Fabricators who weld plate assemblies often want the same machine to bevel the edges first. They need a floor-standing six-axis welding robot arm that can also carry an oxy-fuel machine torch. It is sold through dealers, whose fitters install and service it with hand tools. It works among sparks, slag and grinding dust, and must also work over its own back, where the next plate waits.

It is a middle-priced product: buyers compare prices, but a stopped cell costs them more than the arm saves. The maker is a machine builder with its own machining and assembly. Its volume doesn't pay for pressure-casting dies or press tools.

| Need | Target or limit |
|---|---|
| Volume | 1,500 arms a year; cutting outfit fitted singly on site |
| Tool load | 6 kg, centred up to 80 mm ahead of the tool face and 80 mm off its axis |
| Reach, swing axis to wrist centre | 1,402 mm forward; at least 950 mm backward |
| Swing about the base | at least 300° |
| Speed | 210°/s for the three main axes, 420°/s for the next two, 620°/s for the last |
| Repeatability | ±0.1 mm |
| Torch tilt for bevels | at least 45° either way |
| Mass with cutting outfit | at most 190 kg |
| Floor mounting | four M16 on a 300 mm square |
| Tool face | ISO 9409-1-40-4-M6 |
| Torch and gas | barrel 30 mm; three hoses, 13 mm outside; propane 0.5 bar, oxygen 3 and 6 bar |
| Supply | the maker's existing cabinet, 200 V servo outputs and 24 V for brakes |
| Supply off | holds its pose; remembers its position for a year |
| Surroundings | no bare wires or open drives where sparks fall |

# The design

**Where the torque goes**

I start with the reach. The shoulder stands 160 mm ahead of the swing axis, the lower arm is 580 mm long, and the wrist centre lies 650 mm out and 125 mm up from the elbow. Stretched out, that gives 160 + 580 + √(650² + 125²) = 1,402 mm. Backward, the shoulder's offset counts against me: 580 + 662 − 160 = 1,082 mm.

At full stretch the tool load asks 6 × 9.81 × (0.580 + 0.662 + 0.180) = 84 N m of the shoulder. Summing the links, the gas boom and the torch on top of a full 6 kg, I estimate about 407 N m. So the arm mostly lifts itself. The large links beyond the shoulder are therefore cast aluminium, while the base and turret, which J2 never lifts, are iron.

I consider driving the elbow from the shoulder through a parallel rod, which would take the elbow motor off the arm. But I want the elbow to turn from 105° up to 80° down, 185° in all, and a rod's lever meets a dead centre within any 180°. A few degrees less would still leave it hardly any leverage at the ends. A plain serial arm with a motor at each main joint keeps its leverage throughout, and folds over its back. A balancing spring would relieve J2, at the price of another moving assembly; a 412 N m reducer can do without only if my estimate holds, which isn't shown yet.

| Axis | Motor | Ratio | Rated / peak, N m | Static load, N m | Speed at motor's limit |
|---|---|---|---|---|---|
| J1 | 750 W | 119 | 225 / 670 | none | 226°/s |
| J2 | 1,000 W | 120 | 412 / 1,029 | 407, estimated | 225°/s |
| J3 | 500 W | 120 | 167 / 412 | 127, estimated | 225°/s |
| J4 | 150 W | 66.7 | 22 / 66 | 12 | 540°/s |
| J5 | 100 W | 65 | 14 / 39 | 12 | 554°/s |
| J6 | 100 W | 50 | 10 / 23 | 5 | 720°/s |

The J5 load is 6 × 9.81 × √(0.18² + 0.08²) = 11.6 N m, plus a little for the wrist; J4 sees the same with the wrist bent. J6 sees 6 × 9.81 × 0.08 = 4.7 N m.

**Joints that are also bearings**

J1 to J3 use cycloidal reducers with main bearings, so the reducer is the joint. At J2 and J3 the motor lies on the axis, and its 18-tooth gear drives two crank gears of 54. The lower arm hangs on one side only. A fork would need a second bearing in line, and would close off the motor.

Sixteen M8 screws clamp the lower arm and the J2 reducer's case to a 10 mm steel nut ring. At 25 kN each, friction holds 16 × 25 × 0.15 × 0.0875 = 5.2 kN m, five times the peak. A bare screw head would press on the aluminium with 25,000 / 69 = 360 MPa, against a yield of 200. A 16 mm washer brings that down to about 180 MPa. Preload scatters by more than the tenth that this leaves, so the tightening torque has to be set lower; the friction allows it.

J1 needs its middle free for cables, so its motor stands 78 mm to the side and drives the hollow input through 22 and 82 teeth. J4 is hollow for the same reason: a belt drives a hollow strain-wave reducer, and a ball bearing of 80 × 100 mm carries the front of its shaft.

A J6 motor in the wrist would be the simple answer. It is 92 mm long and weighs 0.68 kg, and would push the tool face outward where J5 has little to spare. I put both wrist motors crosswise in the forearm, with a belt on each side. J5 gets a flat strain-wave reducer in the fork; J6 is driven by a shaft on the J5 axis and a pair of mitre gears. Bending the wrist then turns the flange slightly, which the controller must cancel. In return, no wire goes past the forearm toward the flame.

**Wires inside, gas outside**

The main harness lies in a spiral under the J1 reducer, which the swing winds and unwinds. It rises through a lined tube, crosses J2 and J3 in a conduit, and runs under a cover on the lower arm. In J4 the wires twist by 180° either way over 364 mm, inside a loose sleeve.

Gas hoses tied to the forearm would wrap round it as J4 rolls. I carry them on a boom that stands on the elbow, which doesn't roll. The boom is steel tube of 22 × 2 mm, 1,030 mm long, on a post of 25 × 3 mm. If someone hangs 100 N on its front end, 830 mm out, the boom sees 83,000 / 577 = 144 MPa, well within S355 for a single pull. Fatigue at its welds, as the arm swings it, has to be worked out. The fuel inlet has a larger, left-hand thread, so that fuel and oxygen can't be crossed at the torch.

**When software limits fail**

Urethane buffers back up J2 and J3. J1 stops on a soft steel pin in a urethane sleeve. I estimate 330 J for a crash at full speed and reach, which no small buffer absorbs, so the pin bends and is renewed. The J3 rear buffer is weaker: by estimate it takes about 21 J, so a full-speed crash there damages parts. With a lit torch on the arm that can hurt someone, so this stop must be made to catch full load at full speed. The energy has to be worked out first, also for J2, whose buffers are no larger and meet the whole arm; a larger stop may cost J3 some travel.

**Making 1,500 a year**

Sand moulds suit the large links. They ask for a degree or more of draft, about 3 mm of stock on the main machined faces and openings for the cores. The wrist body and the forearm covers, 3,000 covers a year, are small enough for gravity dies. Sheet covers and motor plates are laser-cut and stay flat, so they need no press tools. Gears are hobbed and case-hardened; shafts are turned, and ground where a seal runs or its sleeve sits. The boom is sawn tube, welded. Motors, reducers, belts, bearings, mitre gears and the torch are bought.

**Building and servicing it**

The base comes first, with stop pin, J1 reducer and centre gear; then the turret and its motor, the J2 reducer, the lower arm and the elbow. The J4 drive and the complete forearm are built on the bench and bolted on. The harnesses go in next, and their clips close round them; covers come last. Boom, torch and hoses are added on site.

For service, each axis from J1 to J5 is set to zero with a 6 mm pin or key that goes into both of its links; J6 takes a gauge that sits on the tool flange's dowel. The battery board has two inputs, so a new cell is plugged in before the old one comes out. Reducers at J2 and J3 have a grease inlet and outlet.

**Against the brief**

The model below still lacks the stronger J3 stop, and J2's if the energy asks for it; that and the duty of J2, J3 and J5, still to be worked out, hold up the arm's release. The missing sleeves on gas hoses and spare lead, the hoses' way behind the arm and the buyers' word on cutting there hold up that of the cutting outfit.

- Tool load: within rated torque at J3 to J6. J2 is to be tested, since my worst sum, an estimate, leaves it only about 5 N m, and the sleeves on the gas hoses, some 0.4 kg, take about 3 of those. If the weighed arm asks for more, it must get lighter or J2 a larger reducer. Each further kilogram at the elbow costs 9.81 × 0.58 = 5.7 N m, so I promise no extra equipment there at full stretch.
- Reach: met forward, 1,402 mm. Backward the bare arm reaches 1,082 mm, but with the cutting outfit on the target is missed. The elbow is upside down there, with the boom hanging about 460 mm below it. At 950 mm, with J2 60° back and J3 86° up, a boom that ran 415 mm past its post would end inside the base, 162 mm behind the swing axis and 126 mm up. Mine runs 200 mm past it and ends 359 mm back and 213 mm up: behind the base, which ends at 281 mm, and about 100 mm above its plugs. The post hangs farther back still. Plates behind the arm must be cut by swinging J1 in any case: J5, held to 60°, can't point the torch straight down from the folded-back forearm. So cutting over the back is missed too. Buyers have yet to be asked whether swinging will do; if not, the torch needs a mount that lets J5 bend farther. What keeps the reach missed is the gas hoses, which hang in a loose loop between lower arm and post there: how low, and whether they clear the base and its plugs, has to be worked out.
- Swing: met by the arm, 340°; how the gas hoses follow on the floor is to be tested.
- Speeds: met at J1, J4 and J6, by the table. J3 and J5 are to be tested: at full load and speed they take 466 and 88 W before losses, from motors of 500 and 100 W. J2 is to be tested too: lifting at full stretch and full speed takes 407 × 3.67 = 1,490 W from a 1,000 W motor, which it can give only for short moves. Before release the duty of these three has to be worked out, losses included; an axis that exceeds its motor's rating needs a larger one.
- Repeatability: to be tested. The J1 spur gears' play alone is 0.16 / 61.5 / 32 × 1,502 = 0.12 mm at the stretched tool face, or ±0.06 mm.
- Torch tilt: met at 60° either way. The torch's flashback arrestors meet the forearm from 69°, so the controller must hold J5 to 60°, against 140° for the bare arm. It must also bar J4 and J6 from winding the same way together.
- Mass: met. I budget 166 kg; my sum of the pieces runs about 2 % over that.
- Floor mounting, tool face, torch and hoses: met as given. Gas tightness is to be tested on site.
- Supply: met; every motor is a 200 V servo with a 24 V brake.
- Holding the pose: to be tested. The J2 brake has to hold 407 / 120 = 3.4 N m.
- Position memory: met by calculation, 8.5 Ah / 0.6 mA = 14,000 h, or 1.6 years.
- Sparks: the connected wires lie in a sleeve, a conduit or a casting. The spare lead for a wire feeder, coiled by the boom, has only its rubber jacket and must get a sleeve too. Belts and gears are covered. The J4 motor has to slide to tension its belt, which leaves a slit of about 4 mm beside its plate. An aluminium bar on the elbow's wall closes it but for about 1 mm at the foot: it laps 4 mm over the plate, which slides under it, and goes on before the J4 drive. When the motor must come out, the plate's four screws come first, since their heads stand in the way of the bar's two. Whether sparks or grinding dust still get in there is to be tested. How long the outer conduit and the hoses last is to be tested. A burnt gas hose can start a fire, so each gets a sleeve of its own, of silicone-coated glass braid 1 mm thick (not in the model yet), before its ends are crimped; a shared one would hold leaking fuel and oxygen together. The sleeved bundle measures 15 × 2.155 = 32 mm. It slides through the hangers, whose eyes are 35 mm wide, and the clip on the turret is for 32 mm, since one for the bare hoses, 28 mm, wouldn't close.
- Hand tools: not shown for every job. Covers and motors are held by screws, but some seals and bearings are pressed in, and the J4 belt runs round the wrist's wires; how a dealer's fitter changes those has to be worked out.
- Price, and shop capacity for 1,500 a year: not costed.

design.py (build123d, millimetres) builds the pieces and their assembly, and ends with product, the parts list, where each made piece names the folder of its shop programs. Its other words: bodies: what moves as one, the first standing still; joins: how the copies of a body hold; joints: a tree, each at 0 in the pose drawn; couples: gears, screws, belts and cables; cables: drawn only; order: each copy with the way it comes from, and how far; show: about six seconds of the product at work; stands: false if it is held, hung or bolted down; mounted: what a wall, door or bench holds; yearly: how many are made in a year; spec: the ratings, loads, sizes and flows of such a product; drives: what moves each axis; tools: tool points with their payload; harnesses: wires and cables with their ends, holds and runs, cut to length; tolerances: datums, sizes and fits that matter, by piece. Part 1 of 4:

FILE: design.py
"""Six-axis arm for 6 kg and 1,402 mm of reach, with hose boom and oxy-fuel machine torch.

Each link has a frame of its own on its joint: x forward, y to the robot's left, z up when all joints stand at zero.
"""

import functools
import math
from bisect import bisect
from itertools import accumulate
from types import SimpleNamespace as Sizes
from typing import NamedTuple

from build123d import *
from build123d.topology import SkipClean


# ---------------------------------------------------------------- Axes
SHOULDER_X, SHOULDER_Z, LOWER_ARM, ELBOW_RISE, FOREARM, WRIST = 160, 430, 580, 125, 650, 100
POSE = {"J1": 0, "J2": 41, "J3": 0, "J4": -70, "J5": 0, "J6": 0}
TRAVEL = {"J1": (-170, 170), "J2": (-90, 155), "J3": (-105, 80), "J4": (-180, 180), "J5": (-140, 140), "J6": (-360, 360)}
SHOULDER, J4_AXIS, WRIST_CENTRE = (SHOULDER_X, SHOULDER_Z), (0, ELBOW_RISE), (FOREARM, 0)

ON_BASE = Rot(0, 0, 180)
ON_TURRET = ON_BASE * Rot(0, 0, POSE["J1"])
ON_ARM = ON_TURRET * Pos(SHOULDER_X, 0, SHOULDER_Z) * Rot(0, POSE["J2"], 0)
ON_ELBOW = ON_ARM * Pos(0, 0, LOWER_ARM) * Rot(0, POSE["J3"], 0)
ON_FOREARM = ON_ELBOW * Pos(0, 0, ELBOW_RISE) * Rot(POSE["J4"], 0, 0)
ON_WRIST = ON_FOREARM * Pos(FOREARM, 0, 0) * Rot(0, POSE["J5"], 0)
ON_FLANGE = ON_WRIST * Rot(POSE["J6"], 0, 0)

# ---------------------------------------------------------------- Shop standards
STOCK, DRAFT, LEAD_IN, SHEET = 3, 1.5, 0.5, 2
SLIP, WIDE_SLIP = 0.03, 0.05  # a spigot is this much under a bored seat, or under a large milled one
TIGHT = 0.01  # the interference of a bearing's fixed ring; its other ring slides
CORD, GROOVE = 1.5, (2.1, 1.15)  # an O-ring's cord; width and depth of its groove, which squeeze it by 23 %
PITCH = {3: 0.5, 4: 0.7, 5: 0.8, 6: 1, 8: 1.25, 10: 1.5, 12: 1.75}
CLEAR = {3: 3.4, 4: 4.5, 5: 5.5, 6: 6.6, 8: 9, 10: 11}
HEAD = {3: (5.5, 2.5), 4: (7, 3), 5: (8.5, 4), 6: (10, 5), 8: (13, 6), 10: (16, 8)}  # ISO 4762: head, key
WASHERS, WASHER_T = {6: (6.4, 12), 8: (8.4, 16)}, 1.6  # ISO 7089, under the heads that press hard on cast aluminium
GAUGE = 6  # each axis stands at zero when a pin or a key of this size goes into both of its links
STANDING = (Align.CENTER, Align.CENTER, Align.MIN)
HANGING = (Align.CENTER, Align.CENTER, Align.MAX)


# ---------------------------------------------------------------- Places and patterns
def seat(side, level, a=0, b=0):
    """A place on a face that looks toward side; a and b are the other two coordinates, in the order x, y, z."""
    k = "XYZ".index(side[1])
    origin, normal = [a, b], [0, 0]
    origin.insert(k, level)
    normal.insert(k, 1 if side[0] == "+" else -1)
    return Plane(tuple(origin), x_dir=(0, 1, 0) if k == 0 else (1, 0, 0), z_dir=tuple(normal)).location


def seats(side, level, spots=((0, 0),)):
    return [seat(side, level, *spot) for spot in spots]


def polar(r, degrees, centre=(0, 0)):
    return (centre[0] + r * math.cos(math.radians(degrees)), centre[1] + r * math.sin(math.radians(degrees)))


def ring(d, count, centre=(0, 0)):
    """Evenly spaced spots on a pitch circle, half a step off the first axis."""
    return [polar(d / 2, (k + 0.5) * 360 / count, centre) for k in range(count)]


def grid(firsts, seconds):
    return [(a, b) for a in firsts for b in seconds]


def shifted(spots, by):
    return [(a + by[0], b + by[1]) for a, b in spots]


def point(place, *local):
    return [round(v, 3) for v in (place * Pos(*(local or (0, 0, 0)))).position]


def heading(place, *local):
    way = (place * Pos(*(local or (0, 0, 1)))).position - place.position
    return [round(v, 6) for v in way.normalized()]


# ---------------------------------------------------------------- Outlines and bodies
def outline(corners):
    """A flat face through corners (a, b) or (a, b, radius)."""
    spots, turns = [Vector(*c[:2]) for c in corners], []
    for k, (here, corner) in enumerate(zip(spots, corners)):
        back, on = (spots[k - 1] - here).normalized(), (spots[(k + 1) % len(spots)] - here).normalized()
        if len(corner) == 2:
            turns.append([here])
            continue
        r, half = corner[2], math.radians(back.get_angle(on)) / 2
        crown = here + (back + on).normalized() * (r / math.sin(half) - r)
        turns.append([here + back * (r / math.tan(half)), crown, here + on * (r / math.tan(half))])
    edges = []
    for turn, following in zip(turns, turns[1:] + turns[:1]):
        if len(turn) == 3:
            edges.append(Edge.make_three_point_arc(*turn))
        if (following[0] - turn[-1]).length > 1e-6:
            edges.append(Edge.make_line(turn[-1], following[0]))
    flat = Face(Wire(edges))
    return flat if flat.normal_at().Z > 0 else outline(corners[::-1])


def oblong(a0, a1, b0, b1, r=0):
    return [(a, b, r) if r else (a, b) for a, b in ((a0, b0), (a1, b0), (a1, b1), (a0, b1))]


def egg(r0, r1, apart):
    """The face inside a belt round two circles, the first at the origin and the second on the x axis."""
    a, far = math.degrees(math.acos((r0 - r1) / apart)), (apart, 0)
    near_arc = Edge.make_three_point_arc(polar(r0, a), (-r0, 0), polar(r0, -a))
    far_arc = Edge.make_three_point_arc(polar(r1, -a, far), (apart + r1, 0), polar(r1, a, far))
    return Face(Wire([near_arc, Edge.make_line(near_arc @ 1, far_arc @ 0), far_arc, Edge.make_line(far_arc @ 1, near_arc @ 0)]))


def prism(side, start, end, shape, draft=DRAFT, edge=0):
    """An outline drawn from one level to another toward side, with draft, and its far edge rounded."""
    flat = shape if isinstance(shape, Face) else outline(shape)
    with BuildPart() as drawn:
        extrude(flat, abs(end - start), taper=draft)
        if edge:
            fillet(drawn.edges().group_by(Axis.Z)[-1], edge)
        if side in ("+Y", "-X", "-Z"):
            mirror(about=Plane.XZ, mode=Mode.REPLACE)
    return seat(side, start) * drawn.part


def disc(d, centre=(0, 0)):
    return Pos(*centre) * Face(Wire.make_circle(d / 2))


def spun(corners, axis="Z", centre=(0, 0)):
    """A body of revolution through corners (radius, level) about an axis through centre."""
    half = Plane.XZ * outline(corners)
    with BuildPart() as turned:
        revolve(half, Axis.Z)
    return seat("+" + axis, 0, *centre) * turned.part


def contour(steps, edge, inside=False):
    """Corners (radius, level) of a row of diameters: start, then (diameter, end) for each, with the length of a cone that leads to it,
    if it has one. Edges that stand out are chamfered."""
    level, corners, way = steps[0], [], -1 if inside else 1
    for k, (d, end, *cone) in enumerate(steps[1:], 1):
        r = d / 2
        proud = [edge and d and (not 0 < j < len(steps) or way * (d - steps[j][0]) > 2 * edge) for j in (k - 1, k + 1)]
        corners += [(r - way * edge, level), (r, level + edge)] if proud[0] and not cone else [(r, level + sum(cone))]
        corners += [(r, end - edge), (r - way * edge, end)] if proud[1] else [(r, end)]
        level = end
    return corners


def stepped(outer, inner=None, edge=LEAD_IN):
    """A turned body about z from its outside and inside diameters."""
    hollow = contour(inner, edge, True)[::-1] if inner else [(0, outer[-1][1]), (0, outer[0])]
    return spun(contour(outer, edge) + hollow)


def involute(module, teeth, r, backlash):
    """Half the angle of a 20 degree tooth at radius r, in degrees."""
    pitch, pressure = module * teeth / 2, math.radians(20)
    roll = math.acos(min(pitch * math.cos(pressure) / r, 1))
    return math.degrees((math.pi * module / 2 - backlash) / (2 * pitch) + math.tan(pressure) - pressure - math.tan(roll) + roll)


def gear_outline(module, teeth):
    pitch = module * teeth / 2
    root, tip = pitch - 1.25 * module, pitch + module
    low = max(root, pitch * math.cos(math.radians(20)))
    flank = [(r, involute(module, teeth, r, BACKLASH)) for r in (low, pitch, tip)]
    edges, step, foot = [], 360 / teeth, flank[0][1]
    for a in (k * step for k in range(teeth)):
        rising, falling = [polar(r, a - half) for r, half in flank], [polar(r, a + half) for r, half in flank[::-1]]
        tooth = [Edge.make_three_point_arc(*arc) for arc in (rising, (rising[2], polar(tip, a), falling[0]), falling)]
        if low > root:
            tooth = [Edge.make_line(polar(root, a - foot), rising[0]), *tooth, Edge.make_line(falling[2], polar(root, a + foot))]
        edges += [*tooth, Edge.make_three_point_arc(*(polar(root, a + b) for b in (foot, step / 2, step - foot)))]
    return Face(Wire(edges))


def section(x, y0, y1, z0, z1, n, mid, slope):
    """The outline across X at x: y0 to y1 wide at height mid, z0 to z1 high; n is its fullness, slope its draft."""
    y, half, edges = (y0 + y1) / 2, (y1 - y0) / 2, []
    for high in (z1 - mid, z0 - mid):
        lean = min(slope * abs(high), 0.6 * half)
        turns = [k * math.pi / 400 for k in range(401)]
        rise = [abs(math.sin(t)) ** (2 / n) if 0 < k < 400 else 0 for k, t in enumerate(turns)]
        across = [math.copysign(abs(math.cos(t)) ** (2 / n), math.cos(t)) for t in turns]
        fine = [Vector(x, y + (half - lean * r) * a, mid + high * r) for a, r in zip(across, rise)]
        run = [0, *accumulate((b - a).length for a, b in zip(fine, fine[1:]))]
        spots = [(bisect(run, s := run[-1] * k / 12) - 1, s) for k in range(1, 12)]
        between = [fine[i] + (fine[i + 1] - fine[i]) * ((s - run[i]) / (run[i + 1] - run[i])) for i, s in spots]
        ways = [Vector(0, -lean, way * high).normalized() * (run[-1] / 12) for way in (1, -1)]
        edges.append(Edge.make_spline([fine[0], *between, fine[-1]], ways, parameters=list(range(13)), scale=False))
    return Wire(edges)


def even(rows):
    """Rows at even steps, on curves that pass through the given ones and never overshoot them."""
    steps = [math.hypot(b[0] - a[0], max(abs(v - u) for u, v in zip(a[1:5], b[1:5]))) for a, b in zip(rows, rows[1:])]
    rates = [[(v - u) / h for u, v in zip(a, b)] for a, b, h in zip(rows, rows[1:], steps)]
    means = [[2 * p * q / (p + q) if p * q > 0 else 0 for p, q in zip(a, b)] for a, b in zip(rates, rates[1:])]
    slopes, out, count = [rates[0], *means, rates[-1]], [], min(max(round(sum(steps) / 15), 20), 40)
    for i in range(count):
        s, k = i * sum(steps) / (count - 1), 0
        while k < len(steps) - 1 and s > steps[k]:
            s, k = s - steps[k], k + 1
        t, h = s / steps[k], steps[k]
        shares = ((1 + 2 * t) * (1 - t) ** 2, t * t * (3 - 2 * t), t * (1 - t) ** 2 * h, t * t * (t - 1) * h)
        out.append([sum(w * v for w, v in zip(shares, four)) for four in zip(rows[k], rows[k + 1], slopes[k], slopes[k + 1])])
    return out


def flowing(rows, mid=0, at=Plane.XY):
    """A smooth solid along the plane's X through rows (x, y0, y1, z0, z1, fullness), drafted from its parting at mid."""
    return Solid.make_loft([at * section(*row, mid, math.tan(math.radians(2 * DRAFT))) for row in even(rows)])


# ---------------------------------------------------------------- Machined features
class Cut(NamedTuple):
    """One feature at each of its places; a place's z points out of the metal, toward the tool."""

    kind: str
    places: list
    d: float = 0
    depth: float = 0
    above: float = 0  # how high metal may stand over the place
    cored: float = 0  # the hole that is there before
    pitch: float = 0
    corners: list = None


def faced(place, corners, above=2 * STOCK):
    return Cut("face", [place], above=above, corners=corners)


def milled(places, d, depth=0, above=0, cored=0):
    return Cut("mill", places, d, depth, above, cored)


def bored(places, d, depth, cored=0):
    """An H7 seat with a lead-in."""
    return Cut("bore", places, d, depth, cored=cored)


def drilled(places, d, depth):
    return Cut("drill", places, d, depth)


def reamed(places, d, depth):
    return Cut("ream", places, d, depth)


def tapped(places, d, depth, pitch=0):
    return Cut("tap", places, d, depth, pitch=pitch or PITCH[d])


def zero_notch(side, level, first, second):
    """Half of the gauge key's seat; first and second are its two spans, or its middle for the one that is as wide as the key."""
    spans = [span if isinstance(span, tuple) else (span - GAUGE / 2, span + GAUGE / 2) for span in (first, second)]
    return faced(seat(side, level), oblong(*spans[0], *spans[1], 2.6), 7)


def pilot_hole(cut):
    """Diameter and full depth of the drilled hole under a feature."""
    if cut.kind == "tap":
        return round(cut.d - cut.pitch + 0.01, 1), cut.depth + 2 * cut.pitch
    return (cut.d - 0.2, cut.depth + 1) if cut.kind == "ream" else (cut.d, cut.depth)


def drill_point(d):
    return d / 2 / math.tan(math.radians(70))


def flat_corners(cut):
    """A face's corners in its place's own x and y."""
    mirrored = min(heading(cut.places[0], 0, 1, 0)) < -0.5
    return [(a, -b if mirrored else b, *r) for a, b, *r in cut.corners]


def swept(cut):
    """The room that a feature clears."""
    r = cut.d / 2
    if cut.kind == "face":
        return Solid.extrude(outline(flat_corners(cut)), (0, 0, cut.above))
    if cut.kind == "mill":
        return spun(oblong(0, r, -cut.depth, cut.above + 0.5))
    if cut.kind == "bore":
        return spun([(0, 0), (r + LEAD_IN, 0), (r, -LEAD_IN), (r, -cut.depth), (0, -cut.depth)])
    d, depth = pilot_hole(cut)
    deeper = [(d / 2, -cut.depth), (d / 2, -depth)] if d < cut.d else []
    return spun([(0, 0.5), (r, 0.5), (r, -cut.depth), *deeper, (0, -depth - drill_point(d))])


def machine(builder, cuts):
    """Cuts the features, one after the other, into the part that is being built."""
    part = builder.part
    with SkipClean():
        for cut in cuts.values():
            room = swept(cut)
            part = part.cut(*[place * room for place in cut.places])
    add(part, mode=Mode.REPLACE)


def pierce(spots, d, start, end):
    """Plain holes along z in the part that is being built."""
    with Locations([(*spot, min(start, end)) for spot in spots]):
        Cylinder(d / 2, abs(end - start), align=STANDING, mode=Mode.SUBTRACT)


def cord_groove(d, level):
    """An O-ring's groove round a spigot along z, in the part that is being built."""
    add(spun(oblong(d / 2 - GROOVE[1], d / 2 + 1, level - GROOVE[0] / 2, level + GROOVE[0] / 2)), mode=Mode.SUBTRACT)


def hexagon(across):
    return [polar(across / math.sqrt(3), 60 * k) for k in range(6)]


# ---------------------------------------------------------------- Drives
BACKLASH = 0.08
KEYS = {8: (2, 1), 16: (5, 2.3), 19: (6, 2.8)}  # DIN 6885: width, depth in the hub


def servo(watts, torque, grams, square, body, flange, pilot, circle, screw, lengths, shaft, shoulder, tip, end_screw, sockets):
    """Lengths run back from the flange face to the ends of stator, brake and encoder; sockets: power, encoder."""
    return Sizes(**locals(), spigot=5 if square > 60 else 3)


J1_MOTOR = servo(750, 2.39, 4100, 100, 96, 10, 95, 115, 6, (72, 100, 120), 16, 14, 29.5, 5, (58, 88))
J2_MOTOR = servo(1000, 4.77, 7700, 130, 124, 12, 110, 145, 8, (92, 136, 160), 19, 10, 55, 5, (36, 72))
J3_MOTOR = servo(500, 2.39, 4900, 114, 112, 12, 95, 130, 8, (72, 116, 138), 19, 10, 50, 5, (32, 58))
J4_MOTOR = servo(150, 0.48, 1250, 60, 58, 7, 50, 70, 4, (48, 78, 98), 8, 14.5, 25.5, 3, (30, 62))
WRIST_MOTOR = servo(100, 0.32, 680, 40, 40, 5, 30, 46, 3, (52, 76, 92), 8, 8.5, 16.5, 3, (59, 72))

# J1: a sealed hollow-shaft cycloidal reducer in the base, its case fixed. The motor rides in the turret, from which the ratio
# counts, and drives the reducer's input shaft through spur gears in a grease room of their own. Levels are z.
J1 = Sizes(bottom=62, seat=84, flange=108, top=130, rim=222, body=182, carrier=176, case_ring=204, carrier_ring=156,
           input=72, hollow=44, input_ring=63, ratio=-32, module=1.5, pinion=22, wheel=82, gear=(135, 149))
J1_MOTOR_AT, J1_MOTOR_SEAT = (-J1.module * (J1.pinion + J1.wheel) / 2, 0), 172
TUBE_D, TUBE_BORE, TUBE_TOP, PINION_ROOM = 40, 34, 166, 40

# J2 and J3: the carrier is bolted to the link with the motor; the case is clamped between the lower arm and a nut ring. Levels are y.
SUN_TEETH, CRANK_TEETH, RING_PINS, CASE_SCREWS = 18, 54, 40, 16
JOINT_FACE, SKIRT, NUT_RING_T, CASE_CORD = -72, -74, 10, 6  # the case's O-ring lies this far behind its flange
J2 = Sizes(motor=J2_MOTOR, seat=28, face=-48, flange=-98, back=-114, floor=-126, outside=-136, rim=190, body=160, carrier=136,
           case_ring=175, case_screw=8, case_bolt=65, carrier_ring=104, carrier_screw=10, draw_bolt=110, module=1, hub=204, boss=210)
J3 = Sizes(motor=J3_MOTOR, seat=22, face=-54, flange=-92, back=-108, floor=-120, outside=-128, rim=146, body=122, carrier=106,
           case_ring=136, case_screw=6, case_bolt=60, carrier_ring=82, carrier_screw=8, draw_bolt=100, module=0.8, hub=160, boss=166)

# Belts: HTD 3M. The centre distances suit stock belts of 252, 426 and 570.
BELT_PITCH, BELT_LINE, BELT_BACK, GROOVE_W, GROOVE_DEPTH = 3, 0.38, 1.3, 2, 1.25
J4_CENTRES, J5_CENTRES, J6_CENTRES = 62.7, 178.5, 255
PULLEYS = {20: Sizes(rim=1.8, width=8.5), 26: Sizes(rim=1.8, width=8.5), 36: Sizes(rim=1.8, width=11.5), 48: Sizes(rim=4, width=14)}
PULLEY_Y, J4_PULLEY_X = 50.5, 94

# J4: a hollow strain-wave reducer, which locates the shaft, and a floating bearing: its inner ring is tight between a shoulder and a
# snap ring, and its outer ring slides. The seal's track is wider than the bearing, which goes in through it. Levels are x.
J4 = Sizes(wall=66, back=84, plate=78, pocket=113, seat=124, split=146, output=160, bearing=236, shoulder=246, sleeve=248, seal=250,
           flange=259, front=268, face=269, rim=90, body=70, fixed_ring=82, output_ring=57, input=36, input_ring=29, hollow=21,
           journal=80, race=100, sleeve_bore=100, forearm_ring=108)
J4_MOTOR_AT, J4_SEAL, SNAP_RING = (J4_CENTRES, ELBOW_RISE), (105, 120, 7), (77.4, 85.4, 2)
J4_PLATE_SCREWS = grid((-14, 14), (-38, 38))
FOREARM_SCREWS = [polar(J4.forearm_ring / 2, side * a) for side in (1, -1) for a in (69, 83, 97, 111)]
FOREARM_DOWEL = [(J4.forearm_ring / 2, 0)]

# J5 (levels are y) and J6 (levels are x): flat strain-wave reducers with an input shaft.
# The J5 unit is 70 across over its whole case, and reaches through the fork's cheek into the wrist. Its input cover is ordered with
# six lugs, which lie where the cheek has room for threads.
J5 = Sizes(output=19, split=23, seat=45, back=49.5, body=70, pilot=52, flexspline=51, fixed_ring=77, output_ring=27, lug=7.4)
J5_LUGS = [side * angle for side in (1, -1) for angle in (30, 130, 150)]
J5_CASE_SCREWS = [polar(J5.fixed_ring / 2, angle) for angle in J5_LUGS]
J5_OUTPUT_HOLES = ring(J5.output_ring, 8)
J5_OUTPUT_SCREWS = J5_OUTPUT_HOLES[1:-1]  # the two holes beside the mitre gear stay empty
J6 = Sizes(back=41, seat=60, front=84, output=88, rim=74, body=54, fixed_ring=65, output_ring=17, cord=46)
MITRE = Sizes(module=1.25, teeth=20, face=5.5, front=8, back=24, hub=18)
TRUNNION = Sizes(spigot=36, journal=50, race=65, ring=43, bearing=40.3, end=49.5, cord=32)  # the reducer locates the wrist
WRIST_PLATE_Y, WRIST_PLATE_T, WRIST_PLATE_SCREWS = 42, 4, grid((-31, 31), (-16, 16))
J5_MOTOR_AT, J6_MOTOR_AT = (FOREARM - J5_CENTRES, 0), (FOREARM - J6_CENTRES, 0)
BUFFER_D, BUFFER_H = 30, 20

# Harness: the diameters that the clips close on, and how far a clip's screw stands beside its bundle.
# The clip of the gas hoses has room for a sleeve of 1 mm on each hose, which isn't drawn.
CONDUIT_D, TRUNK_D, BRANCH_D, LEAD_D, HOSE_D, HOSES_D, CLIP_BAND, CLIP_TAB = 16, 14, 8, 6, 13, 32, 1.5, 11
HOSE_PITCH = HOSE_D / math.sqrt(3)  # from the middle of three hoses that touch to the middle of each

# ---------------------------------------------------------------- Base
BASE = Sizes(drum=316, inside=294, top=140, deck=62, foot=28, toe=248, rear=-277, half=88, box=124, well=150, well_floor=120, recess=7,
             wall=-160)
ANCHORS = [(150, 150), (-150, 150), (-150, -150), (150, -150)]  # four M16 on a square of 300, which come with the site's pedestal
BOTTOM_SCREWS = ring(288, 4)
PANEL_SCREWS = grid((-74, 74), (22, 76, 130))
LID_SCREWS = grid((-269, -203), (-76, 76))
BASE_CLIP_AT, BASE_CLIP_Z = (-122, 19), 40
LOOP_CLIP_AT, LOOP_SPACER = (-28, -28), 10  # under the J1 carrier, where the trunk's spiral ends
# The stop of J1 is a soft steel pin in a urethane sleeve, which stands free in a slot. The sleeve takes a touch at jog speed. In a crash
# at full speed and reach, 330 J, the pin bends at the slot's floor by 25 degrees at most, under 26 to 36 kN, and is renewed
STOP = Sizes(at=(-174, 0), pin=25, head=27, sleeve=35, slot=60, boss=58, foot=64, seat=96, neck=136, top=138)
J1_ZERO_Z = 134  # the gauge pin goes through the stop dog into the drum
BULKHEAD, EARTH_AT = -204, (-24, 76)  # the stop's boss, behind the connector plate
BRACKET = Sizes(long=100, high=50, wall=6, wide=26, screws=grid((-6.5, 6.5), [36]))
BRACKET_SCREWS = shifted(BRACKET.screws, (BASE_CLIP_AT[1], BASE_CLIP_Z))
BOARD_T, BOARD_CORNER = 1.6, 3
BOARD_AT, BOARD_SIZE, BOARD_HOLES = (-236, -36), (46, 50), grid((-18, 18), (-20, 20))
BATTERY_CLIP_AT, LEAD_HOLE_AT = (-236, 25), (-250, 3)
BASE_CUTS = {
    "mounting face": faced(seat("-Z", 0), oblong(-380, 300, -300, 300), STOCK),
    "bottom plate recess": milled(seats("-Z", 0), 300, BASE.recess, cored=260),
    "bottom plate threads": tapped(seats("-Z", BASE.recess, BOTTOM_SCREWS), 4, 10),
    "lid face": faced(seat("+Z", BASE.well), oblong(-340, -140, -150, 150), STOCK),
    "reducer face": milled(seats("+Z", J1.seat), J1.rim + 6, above=STOCK, cored=J1.body - 10),
    "reducer seat": bored(seats("+Z", J1.seat), J1.body, 23, cored=J1.body - 10),
    "reducer threads": tapped(seats("+Z", J1.seat, ring(J1.case_ring, 8)), 10, 26),
    "anchor faces": milled(seats("+Z", BASE.foot - 1, ANCHORS), 34, above=1),
    "anchor holes": drilled(seats("+Z", BASE.foot - 1, ANCHORS), 18, BASE.foot - 0.5),
    "stop slot": faced(seat("+Z", STOP.seat, *STOP.at), oblong(-18, 18, -STOP.slot / 2, STOP.slot / 2, 12), BASE.box - STOP.seat + 1),
    "stop bore": bored(seats("+Z", STOP.seat, [STOP.at]), STOP.pin, STOP.seat - STOP.foot),
    "stop vent": drilled(seats("+Z", STOP.foot, [STOP.at]), 8, STOP.foot - STOP.boss + 1),
    "battery floor": faced(seat("+Z", BASE.well_floor), oblong(-264, -208, -66, 66, 11), STOCK),
    "battery lead hole": drilled(seats("+Z", BASE.well_floor, [LEAD_HOLE_AT]), 18, 16),
    "post threads": tapped(seats("+Z", BASE.well_floor, shifted(BOARD_HOLES, BOARD_AT)), 3, 8),
    "battery clip thread": tapped(seats("+Z", BASE.well_floor, [BATTERY_CLIP_AT]), 6, 14),
    "lid threads": tapped(seats("+Z", BASE.well, LID_SCREWS), 4, 10),
    "connector face": faced(seat("-X", BASE.rear), oblong(-150, 150, -60, 210), 8),
    "connector plate threads": tapped(seats("-X", BASE.rear, PANEL_SCREWS), 5, 11),
    "bulkhead face": faced(seat("-X", BULKHEAD), oblong(-54, 54, 44, STOP.seat, 11), STOCK),
    "bracket and earth threads": tapped(seats("-X", BULKHEAD, [*BRACKET_SCREWS, EARTH_AT]), 5, 11),
    "zero hole": reamed(seats("+X", BASE.drum / 2 - 2, [(0, J1_ZERO_Z)]), GAUGE, 11),
}


@functools.cache
def base_skin():
    foot = prism("+Z", -STOCK, BASE.foot, [(120, -58), (BASE.toe, -30, 30), (BASE.toe, 30, 30), (120, 58)], 4, 4)
    root = prism("+Z", BASE.foot - 1, BASE.foot + 17, [(110, -50), (180, -38, 24), (180, 38, 24), (110, 50)], 50)
    with BuildPart() as skin:
        add(prism("+Z", -STOCK, BASE.top, disc(BASE.drum), 1.2, 2))
        add([Rot(0, 0, 45 + 90 * k) * part for k in range(4) for part in (foot, root)])
        add(prism("+Z", -STOCK, BASE.box, oblong(-240, -100, 3 - BASE.half, BASE.half - 3), 1.2, 8))
        add(prism("+Z", -STOCK, BASE.well + STOCK, oblong(BASE.rear - 5.5, -190, -BASE.half, BASE.half, 9), 1.2))
    return skin.part - prism("-Z", BASE.top + 1, J1.seat + STOCK, disc(BASE.inside), 2, 6) \
        - prism("-Z", BASE.well + 4, BASE.well_floor + STOCK, oblong(-267, -205, -69, 69, 13), 2)


@functools.cache
def base_room():
    """The cable room under the reducer, and its way to the connectors."""
    with BuildPart() as room:
        add(prism("+Z", -STOCK, BASE.deck, disc(BASE.inside), 2, 6))
        add([prism("+Z", -STOCK, BASE.deck, disc(20, spot), 0) for spot in BOTTOM_SCREWS], mode=Mode.SUBTRACT)
        add(prism("+Z", BASE.deck - 1, J1.seat + STOCK, disc(J1.body - 2 * STOCK)))
        add(prism("+X", BASE.rear - 8, BASE.wall, oblong(-65, 65, 10, 110, 10), 0, 6))
        add(prism("+X", BASE.rear + 16, BASE.wall - 2, oblong(-75, 75, 9, 109, 10), 0, 6))
        add(prism("+X", -170, -134, oblong(-45, 45, 12, 52, 10), 0))
        add(prism("-Z", BASE.box, STOP.boss, oblong(BULKHEAD - STOCK, BASE.wall + 10, -40, 40, 8), 0), mode=Mode.SUBTRACT)
    return room.part


def make_base():
    with BuildPart() as base:
        add(base_skin())
        add(base_room(), mode=Mode.SUBTRACT)
        machine(base, BASE_CUTS)
    return base.part


# ---------------------------------------------------------------- Turret
TURRET = Sizes(platform=360, under=126, rim=148, top=295, roof=280, side=-183, mark=532)
TURRET_PLAN = [(135, -186), (-72, -186, 6), (-108, -138, 20), (-174, -124, 18), (-180, 0), (-174, 122, 18), (-60, 142, 40),
               (70, 142, 50), (135, 60)]
TURRET_SIDE = [(-200, 166), (72, 166, 12), (126, 220, 20), (126, 302, 8), (-200, 302)]
TURRET_ROOM = [(110, -173, 8), (-66, -173, 8), (-102, -131, 20), (-166, -117, 12), (-172, 0), (-166, 115, 12), (-60, 134, 30),
               (66, 134, 44), (110, 80, 20)]
TURRET_HATCH = [(109, -172, 8), (-52, -172, 8), (-70, -132, 10), (-152, -66, 10), (-152, 70, 10), (-118, 112, 10), (4, 120, 10),
                (4, -122, 10), (109, -122, 8)]
TURRET_WINDOW = [(-40, 204, 10), (56, 204, 10), (84, 234, 10), (84, 277, 10), (-40, 277, 10)]
COLUMN = [(168, -10, 170, -74, 152, 2.4), (230, 10, 168, -66, 150, 2.5), (285, 30, 176, -64, 142, 2.7), (318, 38, 202, -66, 96, 3),
          (350, 46, 226, -67, 50, 3.5), (385, 54, 246, -67, 27, 4), (430, 64, 256, -64, 22, 4)]  # z, rear, front, right, left
COLUMN_ROOM = [(176, 20, 160, -60, 126, 2.4), (230, 26, 159, -57, 126, 2.5), (276, 40, 165, -55, 122, 2.7), (304, 46, 180, -54, 100, 2.9),
               (326, 50, 198, -52, 66, 3.1)]
STOP_RIB_AT, STOP_TILT, STOP_POST = (135, 239), 24, 36
STOP_SEAT = Pos(STOP_RIB_AT[0], -118, STOP_RIB_AT[1]) * Rot(0, 90 - STOP_TILT, 0) * Pos(0, 0, 20)
TOP_SCREWS = [(-72, -166), (-163, -62), (-163, 64), (-112, 123), (13, 130), (13, 10), (13, -113)]
SIDE_SCREWS = [(-54, 284), (-54, 196), (62, 186), (114, 236), (114, 284)]
J2_BUFFER_AT, EYE_BOLT_AT, MARK_AT, TURRET_POST_AT = (-146, -106), (-152, 102), (SHOULDER_X, -54), (-22, -76)
# The arm is lifted folded back, on three slings: two more eye bolts then take the places of a screw and a plug
REAR_EYE_AT, TOP_EYE_AT, TOP_EYE_Z = (-82, -145), (SHOULDER_X, 15.5), 534
J1_PORTS = grid([-19], (-50, 50))  # grease in and out
J2_INLET = seats("+Z", 524, [(124, 15.5)])  # grease goes in behind the motor, through the reducer and out at the hub
DOG = Sizes(rear=160, front=178, nose=22, wide=66, low=126, flange=142, top=155)  # its flange lies in a slot, which takes the blow
DOG_SCREWS = grid([(DOG.rear + DOG.front) / 2], (-24, 24))
# The core that hollows the shoulder's boss stands on four legs; cup plugs close their holes behind the J2 reducer
CORE_HOLES, CORE_LEG, CORE_PLUG = ring(168, 4, SHOULDER), 20, Sizes(d=25, over=0.15, high=7, wall=1.5)
BOSS_PORT = seats("+X", SHOULDER_X + J2.boss / 2 + 0.5, [(-8, SHOULDER_Z)])
MARK_SCREWS, MARK_DOWELS, J2_ZERO_R = [(-11, 0), (11, 0)], [(-16, -5.5), (16, 5.5)], 110
TURRET_CLIP_AT, HOSE_CLIP_AT, CLIP_Y = (38, 260), (-54, 240), -138


def carrier_screws(joint, centre=(0, 0)):
    """Six bolts in the two sectors between the crank gears."""
    return [polar(joint.carrier_ring / 2, side * a, centre) for side in (1, -1) for a in (62, 90, 118)]


def motor_side(joint, centre, above):
    motor = joint.motor
    return {
        "motor face": milled(seats("+Y", joint.seat, [centre]), motor.circle + 26, above=above, cored=motor.pilot - 10),
        "O-ring seat": milled(seats("+Y", joint.seat, [centre]), motor.pilot + 2 * GROOVE[0], GROOVE[1], cored=motor.pilot - 10),
        "motor seat": bored(seats("+Y", joint.seat - GROOVE[1], [centre]), motor.pilot, motor.spigot, cored=motor.pilot - 10),
        "motor threads": tapped(seats("+Y", joint.seat, ring(motor.circle, 4, centre)), motor.screw, 15),
    }


def reducer_side(joint, centre):
    return {
        "joint face": milled(seats("-Y", JOINT_FACE, [centre]), joint.boss + 5, above=STOCK, cored=joint.body - 10),
        "nut ring clearance": milled(seats("-Y", JOINT_FACE, [centre]), joint.rim + 8, NUT_RING_T, cored=joint.body - 10),
        "case clearance": milled(seats("-Y", JOINT_FACE, [centre]), joint.body + 4, joint.face - 5 - JOINT_FACE, cored=50),
        "carrier seat": bored(seats("-Y", joint.face - 5, [centre]), joint.carrier, 5, cored=50),
        "carrier threads": tapped(seats("-Y", joint.face, carrier_screws(joint, centre)), joint.carrier_screw, 18),
    }


TURRET_CUTS = {
    "underside": faced(seat("-Z", TURRET.under), oblong(-150, 150, -150, 150), 8),
    "J1 carrier seat": bored(seats("-Z", TURRET.under), J1.carrier, J1.top - TURRET.under, cored=120),
    "gear room": milled(seats("-Z", J1.top), 132, 23, cored=24),
    "tube seat": bored(seats("-Z", J1.top + 23), TUBE_D, TUBE_TOP - J1.top - 23, cored=24),
    "cable way": milled(seats("-Z", TUBE_TOP), TUBE_BORE + 2, 11, cored=24),
    "J1 carrier threads": tapped(seats("-Z", J1.top, ring(J1.carrier_ring, 8)), 10, 20),
    "dog slot": faced(seat("-Z", DOG.top), oblong(130, 200, -DOG.wide / 2, DOG.wide / 2), 10),
    "dog threads": tapped(seats("-Z", DOG.top, DOG_SCREWS), 8, 13),
    "cover face": faced(seat("+Z", TURRET.top), [(160, -220), (-220, -220), (-220, 180), (24, 180), (24, -102), (160, -102)], 8),
    "J1 motor face": faced(seat("+Z", J1_MOTOR_SEAT, *J1_MOTOR_AT), oblong(-53, 53, -53, 53, 11), STOCK),
    "J1 O-ring seat": milled(seats("+Z", J1_MOTOR_SEAT, [J1_MOTOR_AT]), J1_MOTOR.pilot + 2 * GROOVE[0], GROOVE[1]),
    "J1 motor seat": bored(seats("+Z", J1_MOTOR_SEAT - GROOVE[1], [J1_MOTOR_AT]), J1_MOTOR.pilot, J1_MOTOR.spigot),
    "pinion room": milled(seats("+Z", J1_MOTOR_SEAT - 6, [J1_MOTOR_AT]), PINION_ROOM, 32),
    "grease port faces": milled(seats("+Z", J1_MOTOR_SEAT, J1_PORTS), 24, above=STOCK),
    "grease ports": tapped(seats("+Z", J1_MOTOR_SEAT, J1_PORTS), 10, 21.5, pitch=1),
    "J1 motor threads": tapped(seats("+Z", J1_MOTOR_SEAT, ring(J1_MOTOR.circle, 4, J1_MOTOR_AT)), 6, 12),
    "post seat": milled(seats("+Z", J1_MOTOR_SEAT, [TURRET_POST_AT]), 24, above=STOCK),
    "post thread": tapped(seats("+Z", J1_MOTOR_SEAT, [TURRET_POST_AT]), 6, 12),
    "cover threads": tapped(seats("+Z", TURRET.top, TOP_SCREWS), 5, 10),
    "buffer seat": milled(seats("+Z", TURRET.top, [J2_BUFFER_AT]), BUFFER_D + 1, 5),
    "buffer thread": tapped(seats("+Z", TURRET.top - 5, [J2_BUFFER_AT]), 8, 15),
    "eye bolt threads": tapped(seats("+Z", TURRET.top, [EYE_BOLT_AT, REAR_EYE_AT]), 10, 20),
    "top eye seat": milled(seats("+Z", TOP_EYE_Z, [TOP_EYE_AT]), 26, above=3),
    "top eye thread": tapped(seats("+Z", TOP_EYE_Z, [TOP_EYE_AT]), 10, 20),
    "J2 inlet face": milled(J2_INLET, 16, above=8),
    "J2 inlet": tapped(J2_INLET, 10, 9, pitch=1),
    "J2 grease way": drilled(J2_INLET, 6, 60),
    "zero block seat": faced(seat("+Z", TURRET.mark), oblong(100, 220, -100, -42), 5),
    "zero block dowel holes": reamed(seats("+Z", TURRET.mark, shifted(MARK_DOWELS, MARK_AT)), 4, 5),
    "zero block threads": tapped(seats("+Z", TURRET.mark, shifted(MARK_SCREWS, MARK_AT)), 5, 10),
    "side face": faced(seat("-Y", TURRET.side), oblong(-160, 210, 80, 380), STOCK),
    "side cover threads": tapped(seats("-Y", TURRET.side, SIDE_SCREWS), 5, 12),
    "hose clip thread": tapped(seats("-Y", TURRET.side, [HOSE_CLIP_AT]), 6, 13),
    "clip seat": milled(seats("-Y", CLIP_Y, [TURRET_CLIP_AT]), 22, above=2),
    "clip thread": tapped(seats("-Y", CLIP_Y, [TURRET_CLIP_AT]), 6, 12),
    "stop seat": milled([STOP_SEAT], 30, above=6),
    "stop thread": tapped([STOP_SEAT], 8, 16),
    "boss port": tapped(BOSS_PORT, 10, 11, pitch=1),
    **reducer_side(J2, SHOULDER),
    "core hole faces": milled(seats("-Y", J2.face - 5, CORE_HOLES), CORE_PLUG.d + 3, above=J2.face - 5 - JOINT_FACE - NUT_RING_T),
    "core holes": bored(seats("-Y", J2.face - 5, CORE_HOLES), CORE_PLUG.d, CORE_PLUG.high + 2),
    **motor_side(J2, SHOULDER, 32),
}


def both_ways(parting, right, left, shape, draft=DRAFT, edge=0):
    """A side outline drawn from the parting to the right and to the left."""
    return prism("-Y", parting, right, shape, draft, edge) + prism("+Y", parting, left, shape, draft, edge)


def joint_room(joint, centre):
    """The cored way from the motor to the reducer."""
    wide = joint.body / 2 - 1
    corners = [(0, JOINT_FACE - 4), (wide, JOINT_FACE - 4), (wide - 1, joint.face - 8, 3), (29, joint.face - 8, 3)]
    inside, bell = joint.face + 25, joint.motor.pilot / 2 - STOCK
    return spun([*corners, (29, inside, 3), (bell, inside, 6), (bell, joint.seat + 4), (0, joint.seat + 4)], "Y", centre)


def pinion_boss():
    """The wall of the J1 grease room round the pinion"""
    return prism("+Z", 122, 170, disc(PINION_ROOM + 18, J1_MOTOR_AT), 0)


@functools.cache
def turret_skin():
    r, rim, (x, z) = J2.boss / 2, TURRET.platform / 2, STOP_RIB_AT
    with BuildPart() as skin:
        add(spun([(0, 122), (95, 122), (96, 146), (rim, TURRET.rim - 1, 2), (rim, 174, 6), (0, 186)]))
        add(pinion_boss())
        add(prism("+Z", 160, 310, TURRET_PLAN, 0) & both_ways(0, -200, 160, TURRET_SIDE, 1.2))
        add(flowing(COLUMN, at=Plane.ZX))
        add(spun([(0, JOINT_FACE - STOCK), (r - 1, JOINT_FACE - STOCK), (r + 1, 0), (r, J2.seat + STOCK, 9), (0, J2.seat + STOCK)],
                 "Y", SHOULDER))
        add(prism("-Y", 0, -152, oblong(x - 36, x + 26, z - 26, z + 26, 22), edge=6))
    return skin.part


@functools.cache
def turret_room():
    """The motor and cable room, and the hollow of the column"""
    floor = J1_MOTOR_SEAT + STOCK
    side = [(-200, floor), (64, floor, 8), (112, 223, 8), (112, TURRET.roof), (-200, TURRET.roof)]
    x, z = TURRET_CLIP_AT
    with BuildPart() as room:
        add(prism("+Z", floor - 1, TURRET.top, TURRET_ROOM, 0) & prism("+Y", -200, 160, side, 0))
        add(prism("+Z", TURRET.roof - 2, TURRET.top + 8, TURRET_HATCH, 0))
        add(prism("-Y", -168, TURRET.side - STOCK, TURRET_WINDOW, 0))
        add(flowing(COLUMN_ROOM, at=Plane.ZX))
        under = spun([(0, 118), (172, 118), (171, 165, 6), (95, 165, 6), (93, 123), (0, 123)])
        motor_pad = prism("-Z", 170, 154, disc(J1_MOTOR.circle + 16, J1_MOTOR_AT), 0)
        add(under - [prism("+Z", TURRET.rim - 2, 170, oblong(150, 185, -46, 46, 6), 0), pinion_boss(), motor_pad])
        add(spun([(0, 120), (63, 120), (62, 150, 3), (14, 150), (14, floor + 1), (0, floor + 1)]))
        add(prism("-Y", -92, CLIP_Y + 6, oblong(x - 12, x + 12, z - 12, z + 26, 8), 0), mode=Mode.SUBTRACT)
        add(prism("-Y", CLIP_Y + 7, CLIP_Y - 2, disc(19, TURRET_CLIP_AT), 3), mode=Mode.SUBTRACT)
        add(prism("-Z", TURRET.roof, TURRET.roof - 14, disc(19, REAR_EYE_AT), 0), mode=Mode.SUBTRACT)
    return room.part


@functools.cache
def boss_room():
    """The ring round the shoulder's bore, and its core's legs"""
    with BuildPart() as room:
        add(spun(oblong(61, 97, -38, 6, 8), "Y", SHOULDER))
        add([prism("-Y", -28, JOINT_FACE - 4, disc(CORE_LEG, spot), 0) for spot in CORE_HOLES])
    return room.part


def make_turret():
    with BuildPart() as turret:
        add(turret_skin())
        add([turret_room(), boss_room(), joint_room(J2, SHOULDER)], mode=Mode.SUBTRACT)
        machine(turret, TURRET_CUTS)
    return turret.part


# ---------------------------------------------------------------- Lower arm
ARM = Sizes(parting=-104, inner=-88, outer=-185, floor=-97, trough=-49, gap=72, pad=42)
ARM_ROWS = [(10, -94, 94, -128, -84, 5), (70, -108, 60, -144, -86, 5), (140, -114, 26, -188, -88, 5.5), (190, -115, 19, -190.5, -88, 6),
            (300, -118, 17, -190.5, -88, 6), (400, -134, 17, -190.5, -88, 6), (452, -134, 20, -189, -88, 5.5),
            (515, -112, 40, -146, -86, 5), (572, -70, 70, -120, -84, 5)]  # z, rear, front, outer side, inner side
ARM_HUBS = ((J2, (0, 0)), (J3, (0, LOWER_ARM)))
ARM_CHAMBERS = [(190, 288, -105), (312, 410, -109)]  # from, to, rear wall
ARM_BUFFERS = [(ARM.parting, 466)]
# The rear buffer of J3 stands square to the underside of the elbow's cable box. Its pocket lets it bulge, and a relief round it clears
# the box's corner
REAR_STOP_TILT, REAR_STOP_POCKET, REAR_STOP_PROUD = 17, 44, 8
REAR_STOP_SEAT = Pos(0, -114, LOWER_ARM) * Rot(0, REAR_STOP_TILT - 90, 0) * Pos(-104, 0, 75.5)
ARM_SCREWS = grid((ARM.trough - 43, ARM.trough + 43), (160, 300, 440))
ARM_PAD = oblong(-86, -26, 116, 156, 4)  # a low pad for the maker's plate
ARM_CLIPS = grid([ARM.trough - 14], (176, 300, 424))
ARM_SPARES = [(-32, 357), (-18, 192), (-62, 167)]  # plugged threads for the user's brackets


def hub_cuts(name, joint, centre):
    """The seat ends with the case; behind it the grease room is only as wide as the crank gears need, and clears the screws' seats."""
    screws, head = ring(joint.case_ring, CASE_SCREWS, centre), joint.outside + joint.case_screw + 1
    outlet, step = seats("-Y", joint.outside + 1, [polar(joint.body / 3, 65 if centre[1] else -65, centre)]), joint.back - 1
    cuts = {
        "skirt face": milled(seats("+Y", SKIRT, [centre]), joint.hub + 4, above=STOCK, cored=joint.rim - 10),
        "flange face": milled(seats("+Y", SKIRT, [centre]), joint.rim + 2, SKIRT - joint.flange, cored=joint.body - 12),
        "case seat": bored(seats("+Y", joint.flange, [centre]), joint.body, joint.flange - step, cored=joint.carrier - 10),
        "gear room": milled(seats("+Y", step, [centre]), joint.carrier + 2, step - joint.floor),
        "draw bolt room": milled(seats("+Y", joint.floor, [centre]), 14, 3.5),
        "screw holes": drilled(seats("+Y", joint.flange, screws), CLEAR[joint.case_screw], joint.flange - head + 1),
        "counterbores": milled(seats("-Y", head, screws), WASHERS[joint.case_screw][1] + 1, above=40),
        "outlet face": milled(outlet, 24, above=2),
        "outlet": tapped(outlet, 10, 12, pitch=1),
    }
    return {f"{name} {label}": cut for label, cut in cuts.items()}


ARM_CUTS = {
    "cover face": faced(seat("-Y", ARM.outer), oblong(-170, 90, 70, 530), 7),
    "cover threads": tapped(seats("-Y", ARM.outer, ARM_SCREWS), 5, 12),
    "clip seats": milled(seats("-Y", CLIP_Y, ARM_CLIPS), 22, above=2),
    "clip threads": tapped(seats("-Y", CLIP_Y, ARM_CLIPS), 6, 12),
    **hub_cuts("J2", *ARM_HUBS[0]),
    **hub_cuts("J3", *ARM_HUBS[1]),
    "spare seats": milled(seats("+Y", ARM.inner - 1, ARM_SPARES), 14, above=2),
    "spare threads": tapped(seats("+Y", ARM.inner - 1, ARM_SPARES), 6, 14),
    "J2 zero hole": reamed(seats("+Y", ARM.inner + 2, [(0, J2_ZERO_R)]), GAUGE, 12),
    "J3 zero notch": zero_notch("+X", J3.hub / 2 - 3, (SKIRT - 10, SKIRT + 8), LOWER_ARM),
    "buffer faces": milled(seats("+X", ARM.pad, ARM_BUFFERS), 32, above=4),
    "buffer threads": tapped(seats("+X", ARM.pad, ARM_BUFFERS), 8, 16),
    "rear stop relief": milled([REAR_STOP_SEAT * Pos(-14, 0, BUFFER_H - REAR_STOP_PROUD)], 64, above=REAR_STOP_PROUD),
    "rear buffer pocket": milled([REAR_STOP_SEAT], REAR_STOP_POCKET, above=BUFFER_H - REAR_STOP_PROUD),
    "rear buffer thread": tapped([REAR_STOP_SEAT], 8, 16),
}


@functools.cache
def arm_skin():
    with BuildPart() as skin:
        add(flowing(ARM_ROWS, ARM.parting, Plane.ZX))
        add(prism("+Y", ARM.floor, ARM.inner + 2, ARM_PAD, 5))
        for spot in ARM_BUFFERS:
            add(spun([(0, 8), (14, 8), (12, ARM.pad + STOCK), (0, ARM.pad + STOCK + 1)], "X", spot))
        rear, front = ARM.trough - ARM.gap / 2, ARM.trough + ARM.gap / 2
        flared = [(24, -20), (24, 86, 60), (front, 152, 20), (front, 447, 20), (22, 496, 60), (22, LOWER_ARM + 20)]
        trough = [(rear, LOWER_ARM + 20), (rear, -20), *flared]
        add(prism("+Y", ARM.outer - 8, CLIP_Y + 4, trough, 2, 5), mode=Mode.SUBTRACT)
        for spot in ARM_CLIPS:
            add(prism("-Y", CLIP_Y + 6, CLIP_Y - 2, disc(16, spot), 3))
        for joint, centre in ARM_HUBS:
            r, rim, body, lip = joint.hub / 2, joint.rim / 2 - 2, joint.body / 2 - STOCK, SKIRT + STOCK
            add(spun([(0, joint.outside), (r - 0.5, joint.outside, 4), (r + 0.5, ARM.parting), (r - 0.5, lip), (0, lip)], "Y", centre))
            gears, step = joint.carrier / 2 - 2, joint.back - 1 + STOCK
            well = [(0, joint.floor + STOCK), (gears - 1, joint.floor + STOCK, 3), (gears, step), (body - 1, step, 3),
                    (body, joint.flange + STOCK), (rim - 1, joint.flange + STOCK, 3), (rim, lip + 1), (0, lip + 1)]
            add(spun(well, "Y", centre), mode=Mode.SUBTRACT)
    return skin.part


@functools.cache
def arm_rooms():
    """Two chambers between three bulkheads, and a pocket toward each hub"""
    rooms, x0, x1 = [], ARM.trough - 27, ARM.trough + 27
    for z0, z1, rear in ARM_CHAMBERS:
        chamber = [(rear, ARM.floor, 10), (7, ARM.floor, 10), (1, -166, 12), (rear + 6, -166, 12)]
        rooms.append(prism("+Z", z0, z1, chamber, 0))
    return rooms + [prism("+Y", CLIP_Y + 3, ARM.parting - 1, oblong(x0, x1, z0, z1, 10), 2, 5) for z0, z1 in ((110, 162), (438, 492))]


def make_lower_arm():
    with BuildPart() as arm:
        add(arm_skin())
        add(arm_rooms(), mode=Mode.SUBTRACT)
        machine(arm, ARM_CUTS)
    return arm.part


# ---------------------------------------------------------------- Elbow housing and J4 housing
ELBOW = Sizes(parting=-75, side=-175, floor=-83, top=200)
BOOM_TILT = 10
PAD = Pos(-29, -30, 216) * Rot(0, -BOOM_TILT, 0)  # the equipment pad, for 10 kg
PAD_SCREWS = grid((-50, 92), (-26, 26))
ELBOW_BOX = [(80, 59, 14), (158, 59, 14), (158, 203, 14), (-52, 194, 14), (-52, 146, 14)]
ELBOW_ROOM = [(82, 67, 6), (137, 67, 4), (137, 80, 4), (150, 80, 4), (150, 181, 4), (137, 181, 4), (137, 194, 4), (-30, 187, 4),
              (-30, 142, 4)]
ELBOW_NECK = [(30, -66), (88.5, 10, 60), (88.5, 84), (-40, 84, 30), (-106, 46, 12), (-66, -30)]
ELBOW_ROOF = [(-91, 174, 6), (20, 192, 30), (J4.wall, 160, 30), (J4.wall, 70), (88, 70), (88, 241, 6), (-97, 209, 6)]
ELBOW_SCREWS = [(146, 71), (146, 190), (-39, 182), (-39, 154)]
ELBOW_CLIP_AT, ELBOW_NOTCH_AT, ELBOW_WAY_AT = (72, 107), (42, 88), (0, 158)
HOUSING_SCREWS = shifted([(-2, 79), (-2, -79), (-56, -58), (-56, 58)], J4_AXIS)
HOUSING_DOWELS = shifted([(4, 60), (4, -60)], J4_AXIS)
J4_CLIP_AT, J4_CLIP_Y = (-32, ELBOW_RISE - BRANCH_D / 2 - CLIP_TAB), -BRANCH_D / 2 - CLIP_BAND
LEAD_CLIP_AT, ROOF_SIDE = (-45, 199), 17
GUARD_SCREWS = [(72.5, 87), (72.5, 164)]  # above and below the J4 motor, where a key reaches them
J3_INLET = seats("+X", J3.boss / 2 - 3, [(-10, 0)])  # for grease, as at J2
GLAND_SEAT = Pos(122, -96, 199) * Rot(0, -BOOM_TILT, 0)

ELBOW_CUTS = {
    "cover face": faced(seat("-Y", ELBOW.side), oblong(-130, 240, -20, 280), STOCK),
    "cover threads": tapped(seats("-Y", ELBOW.side, ELBOW_SCREWS), 5, 12),
    "clip seat": milled(seats("-Y", CLIP_Y, [ELBOW_CLIP_AT]), 22, above=2),
    "clip thread": tapped(seats("-Y", CLIP_Y, [ELBOW_CLIP_AT]), 6, 12),
    **reducer_side(J3, (0, 0)),
    **motor_side(J3, (0, 0), 32),
    "J4 clip seat": milled(seats("+Y", J4_CLIP_Y, [J4_CLIP_AT]), 24, above=2),
    "J4 clip thread": tapped(seats("+Y", J4_CLIP_Y, [J4_CLIP_AT]), 6, 12),
    "lead clip thread": tapped(seats("+Y", ROOF_SIDE, [LEAD_CLIP_AT]), 6, 12),
    "belt guard threads": tapped(seats("+Y", ROOF_SIDE, GUARD_SCREWS), 3, 8),
    "J4 face": faced(seat("+X", J4.back), oblong(-72, 90, -60, 280)),
    "J4 threads": tapped(seats("+X", J4.back, HOUSING_SCREWS), 8, 18),
    "J4 dowel holes": reamed(seats("+X", J4.back, HOUSING_DOWELS), 5, 7),
    "J4 cable way": drilled(seats("+X", J4.back, [J4_AXIS]), 24, 22),
    "J3 inlet face": milled(J3_INLET, 16, above=5),
    "J3 inlet": tapped(J3_INLET, 10, 9, pitch=1),
    "J3 grease way": drilled(J3_INLET, 6, 38),
    "J3 zero notch": zero_notch("+X", J3.boss / 2 - 2, (ELBOW.parting - 6, JOINT_FACE + 10), 0),
    "pad face": faced(PAD, oblong(-130, 170, -100, 100)),
    "pad relief": faced(PAD * Pos(0, 0, -24), oblong(-39, 81, -36, 36, 11), 24),
    "pad gap": faced(PAD * Pos(0, 0, -8), oblong(-7, 49, 0, 80), 8),
    "gland seat": milled([GLAND_SEAT], 20, above=5),
    "gland thread": tapped([GLAND_SEAT], 12, 11, pitch=1.5),
    "pad threads": tapped([PAD * place for place in seats("+Z", 0, PAD_SCREWS)], 8, 16),
}


@functools.cache
def elbow_skin():
    r, (x, z), (cx, cz) = J3.boss / 2, ELBOW_NOTCH_AT, J4_CLIP_AT
    with BuildPart() as skin:
        add(spun([(0, ELBOW.parting), (r + 1.5, ELBOW.parting), (r - 1, J3.seat + STOCK), (0, J3.seat + STOCK)], "Y"))
        add(prism("+Y", ELBOW.parting, J3.seat - 3, ELBOW_NECK, edge=5))
        add(prism("+Y", ELBOW.parting, ROOF_SIDE, ELBOW_ROOF, 1.1, 3))
        add(prism("-Y", ELBOW.parting, -124, oblong(102, 140, 45, 66, 6), edge=3))
        add(prism("+Y", ELBOW.parting, J4_CLIP_Y - 4, oblong(cx - 7, cx + 7, 76, cz), 1.1))
        add(prism("+Y", ELBOW.parting, J4_CLIP_Y + 2, disc(18, J4_CLIP_AT), 1.1))
        add(prism("-Y", ELBOW.parting, ELBOW.side - STOCK, ELBOW_BOX, 1.1))
        add(prism("+Y", ELBOW.side - 4, ELBOW.floor, ELBOW_ROOM, 1.1), mode=Mode.SUBTRACT)
        add(prism("+Y", ELBOW.side - 4, CLIP_Y + 3, disc(48, (x, z)), 2, 12), mode=Mode.SUBTRACT)
        add(prism("-Y", ELBOW.floor + 1, CLIP_Y - 2, disc(19, ELBOW_CLIP_AT)))
        add(prism("+Y", ELBOW.floor - 1, ELBOW.parting, disc(42, ELBOW_WAY_AT), 5), mode=Mode.SUBTRACT)
    return skin.part


@functools.cache
def elbow_room():
    """The way from motor to reducer, and round it a dry hollow with a rib at each motor screw and the grease inlet"""
    with BuildPart() as room:
        add(spun([(50, JOINT_FACE - 4), (76, JOINT_FACE - 4), (76, 11, 6), (57, 11, 6), (57, J3.face - 8), (50, J3.face - 8)], "Y"))
        add(prism("+Y", -66, 11, [(-64, -8), (-94, 42, 8), (-38, 74, 12), (56, 74, 6), (56, 40), (20, 62), (-26, 60), (-58, 30)], 0))
        add([Rot(0, 45 + 90 * k, 0) * prism("+Y", J3.face, 12, oblong(52, 110, -8, 8), 0) for k in range(4)], mode=Mode.SUBTRACT)
        add(prism("+Y", -22, 12, oblong(52, 110, -9, 9), 0), mode=Mode.SUBTRACT)
        add(joint_room(J3, (0, 0)))
    return room.part


def make_elbow_housing():
    with BuildPart() as elbow:
        add(elbow_skin())
        add(elbow_room(), mode=Mode.SUBTRACT)
        machine(elbow, ELBOW_CUTS)
    return elbow.part


HOUSING = Sizes(flange=98, bulge=166, collar=175, barrel=66, ports=186)
HOUSING_FLANGE = [(-71, 59, 12), (4, 29, 13), (30, 70), (30, 180), (4, 221, 13), (-71, 191, 12)]
HOUSING_SPARES = [Pos(x, *J4_AXIS) * Rot(angle, 0, 0) * Pos(0, 0, HOUSING.barrel + 0.7) for x, angle in ((200, -135), (200, 45))]
HOUSING_CUTS = {
    "rear face": faced(seat("-X", J4.back), oblong(-130, 170, -20, 270), STOCK),
    "reducer clearance": milled(seats("-X", J4.pocket, [J4_AXIS]), J4.rim + 2, above=1, cored=60),
    "reducer seat": bored(seats("-X", J4.pocket, [J4_AXIS]), J4.rim, J4.seat - J4.pocket, cored=60),
    "reducer way": milled(seats("-X", J4.seat, [J4_AXIS]), J4.body + 2, 15, cored=60),
    "reducer threads": tapped(seats("-X", J4.seat, ring(J4.fixed_ring, 8, J4_AXIS)), 4, 10),
    "motor plate threads": tapped(seats("-X", J4.back, shifted(J4_PLATE_SCREWS, J4_MOTOR_AT)), 4, 12),
    "screw holes": drilled(seats("-X", J4.back, HOUSING_SCREWS), CLEAR[8], 16),
    "dowel holes": reamed(seats("-X", J4.back, HOUSING_DOWELS), 5, 7),
    "front face": faced(seat("+X", J4.front), oblong(-130, 130, 0, 250), STOCK),
    "screw seats": milled(seats("+X", HOUSING.flange - 1, HOUSING_SCREWS), WASHERS[8][1] + 1, above=80),
    "seal seat": bored(seats("+X", J4.front, [J4_AXIS]), J4_SEAL[1], J4.front - J4.seal, cored=88),
    "sleeve clearance": milled(seats("+X", J4.seal, [J4_AXIS]), J4_SEAL[0] + 4, J4.seal - J4.sleeve + 1, cored=88),
    "bearing seat": bored(seats("+X", J4.sleeve - 1, [J4_AXIS]), J4.race + TIGHT, J4.sleeve - J4.bearing, cored=88),
    "J4 zero notch": zero_notch("+X", J4.front - 5, 0, (ELBOW_RISE + 54, ELBOW_RISE + 74)),
    "vent and drain": tapped([seat(side, ELBOW_RISE + way * (HOUSING.barrel + 1), HOUSING.ports) for side, way in (("+Z", 1), ("-Z", -1))],
                             10, 10, pitch=1),
    "spare threads": tapped(HOUSING_SPARES, 6, 10),  # plugged, for the user's brackets
}


@functools.cache
def housing_skin():
    back, r = J4.back - STOCK, HOUSING.barrel
    with BuildPart() as skin:
        add(prism("+X", back, HOUSING.bulge, Pos(*J4_AXIS) * egg(r + 3.5, 50, J4_CENTRES), 1.1, 10))
        collar = [(0, back), (r + 4.4, back), (r + 2.7, HOUSING.collar), (r + 1.1, HOUSING.collar + 1)]
        add(spun([*collar, (r - 0.7, J4.front + STOCK), (0, J4.front + STOCK)], "X", J4_AXIS))
        add(prism("+X", back, HOUSING.flange, HOUSING_FLANGE, edge=2))
    return skin.part


@functools.cache
def housing_room():
    """The hollow of the bulge, the belt room and the way for reducer and shaft"""
    way = [(0, 100), (33, 100), (33, 138), (60, 138, 6), (60, 226, 6), (46, 226), (46, J4.front + STOCK), (0, J4.front + STOCK)]
    with BuildPart() as room:
        add(prism("+X", 104, HOUSING.bulge - 8, Pos(*J4_AXIS) * egg(58, 41, J4_CENTRES), 0, 4))
        add(prism("+X", J4.pocket - 1, HOUSING.bulge, disc(108, J4_AXIS), 0), mode=Mode.SUBTRACT)
        split(bisect_by=Plane.ZX.offset(32))
        add(prism("+X", J4.back - STOCK, J4.pocket - 1, Pos(*J4_AXIS) * egg(48, 24, J4_CENTRES)))
        add(spun(way, "X", J4_AXIS))
    return room.part


def make_j4_housing():
    with BuildPart() as housing:
        add(housing_skin())
        add(housing_room(), mode=Mode.SUBTRACT)
        machine(housing, HOUSING_CUTS)
    return housing.part


# ---------------------------------------------------------------- Forearm, its covers, wrist body
FORE = Sizes(flange=280, side=50.5, cheek=39, root=556, tip=700, half=44, width=134, gasket=0.8)  # the gasket as squeezed
FORE_ROWS = [(274, -46, 46, -42, 42, 3), (300, -60, 60, -44, 44, 4.5), (330, -62, 62, -44, 44, 6), (560, -62, 62, -44, 44, 6),
             (620, -62, 62, -43, 43, 6), (710, -62, 62, -43, 43, 6)]
FORE_NOSE = [(260, -80), (600, -80), (640, -46), (FORE.tip, -40, 38), (FORE.tip + 2, 0), (FORE.tip, 40, 38),
             (640, 46), (600, 80), (260, 80)]
FORE_WINDOW = oblong(312, 522, -26, 26, 10)
COVER_OUTLINE = [(300, -38, 14), (698, -38, 37), (698, 38, 37), (300, 38, 14)]
COVER_ROOM = [(304, -34.5, 11), (694.5, -34.5, 34), (694.5, 34.5, 34), (304, 34.5, 11)]
COVER_SCREWS = grid((326, 436, 586), (-31.5, 31.5)) + [(691, 0)]
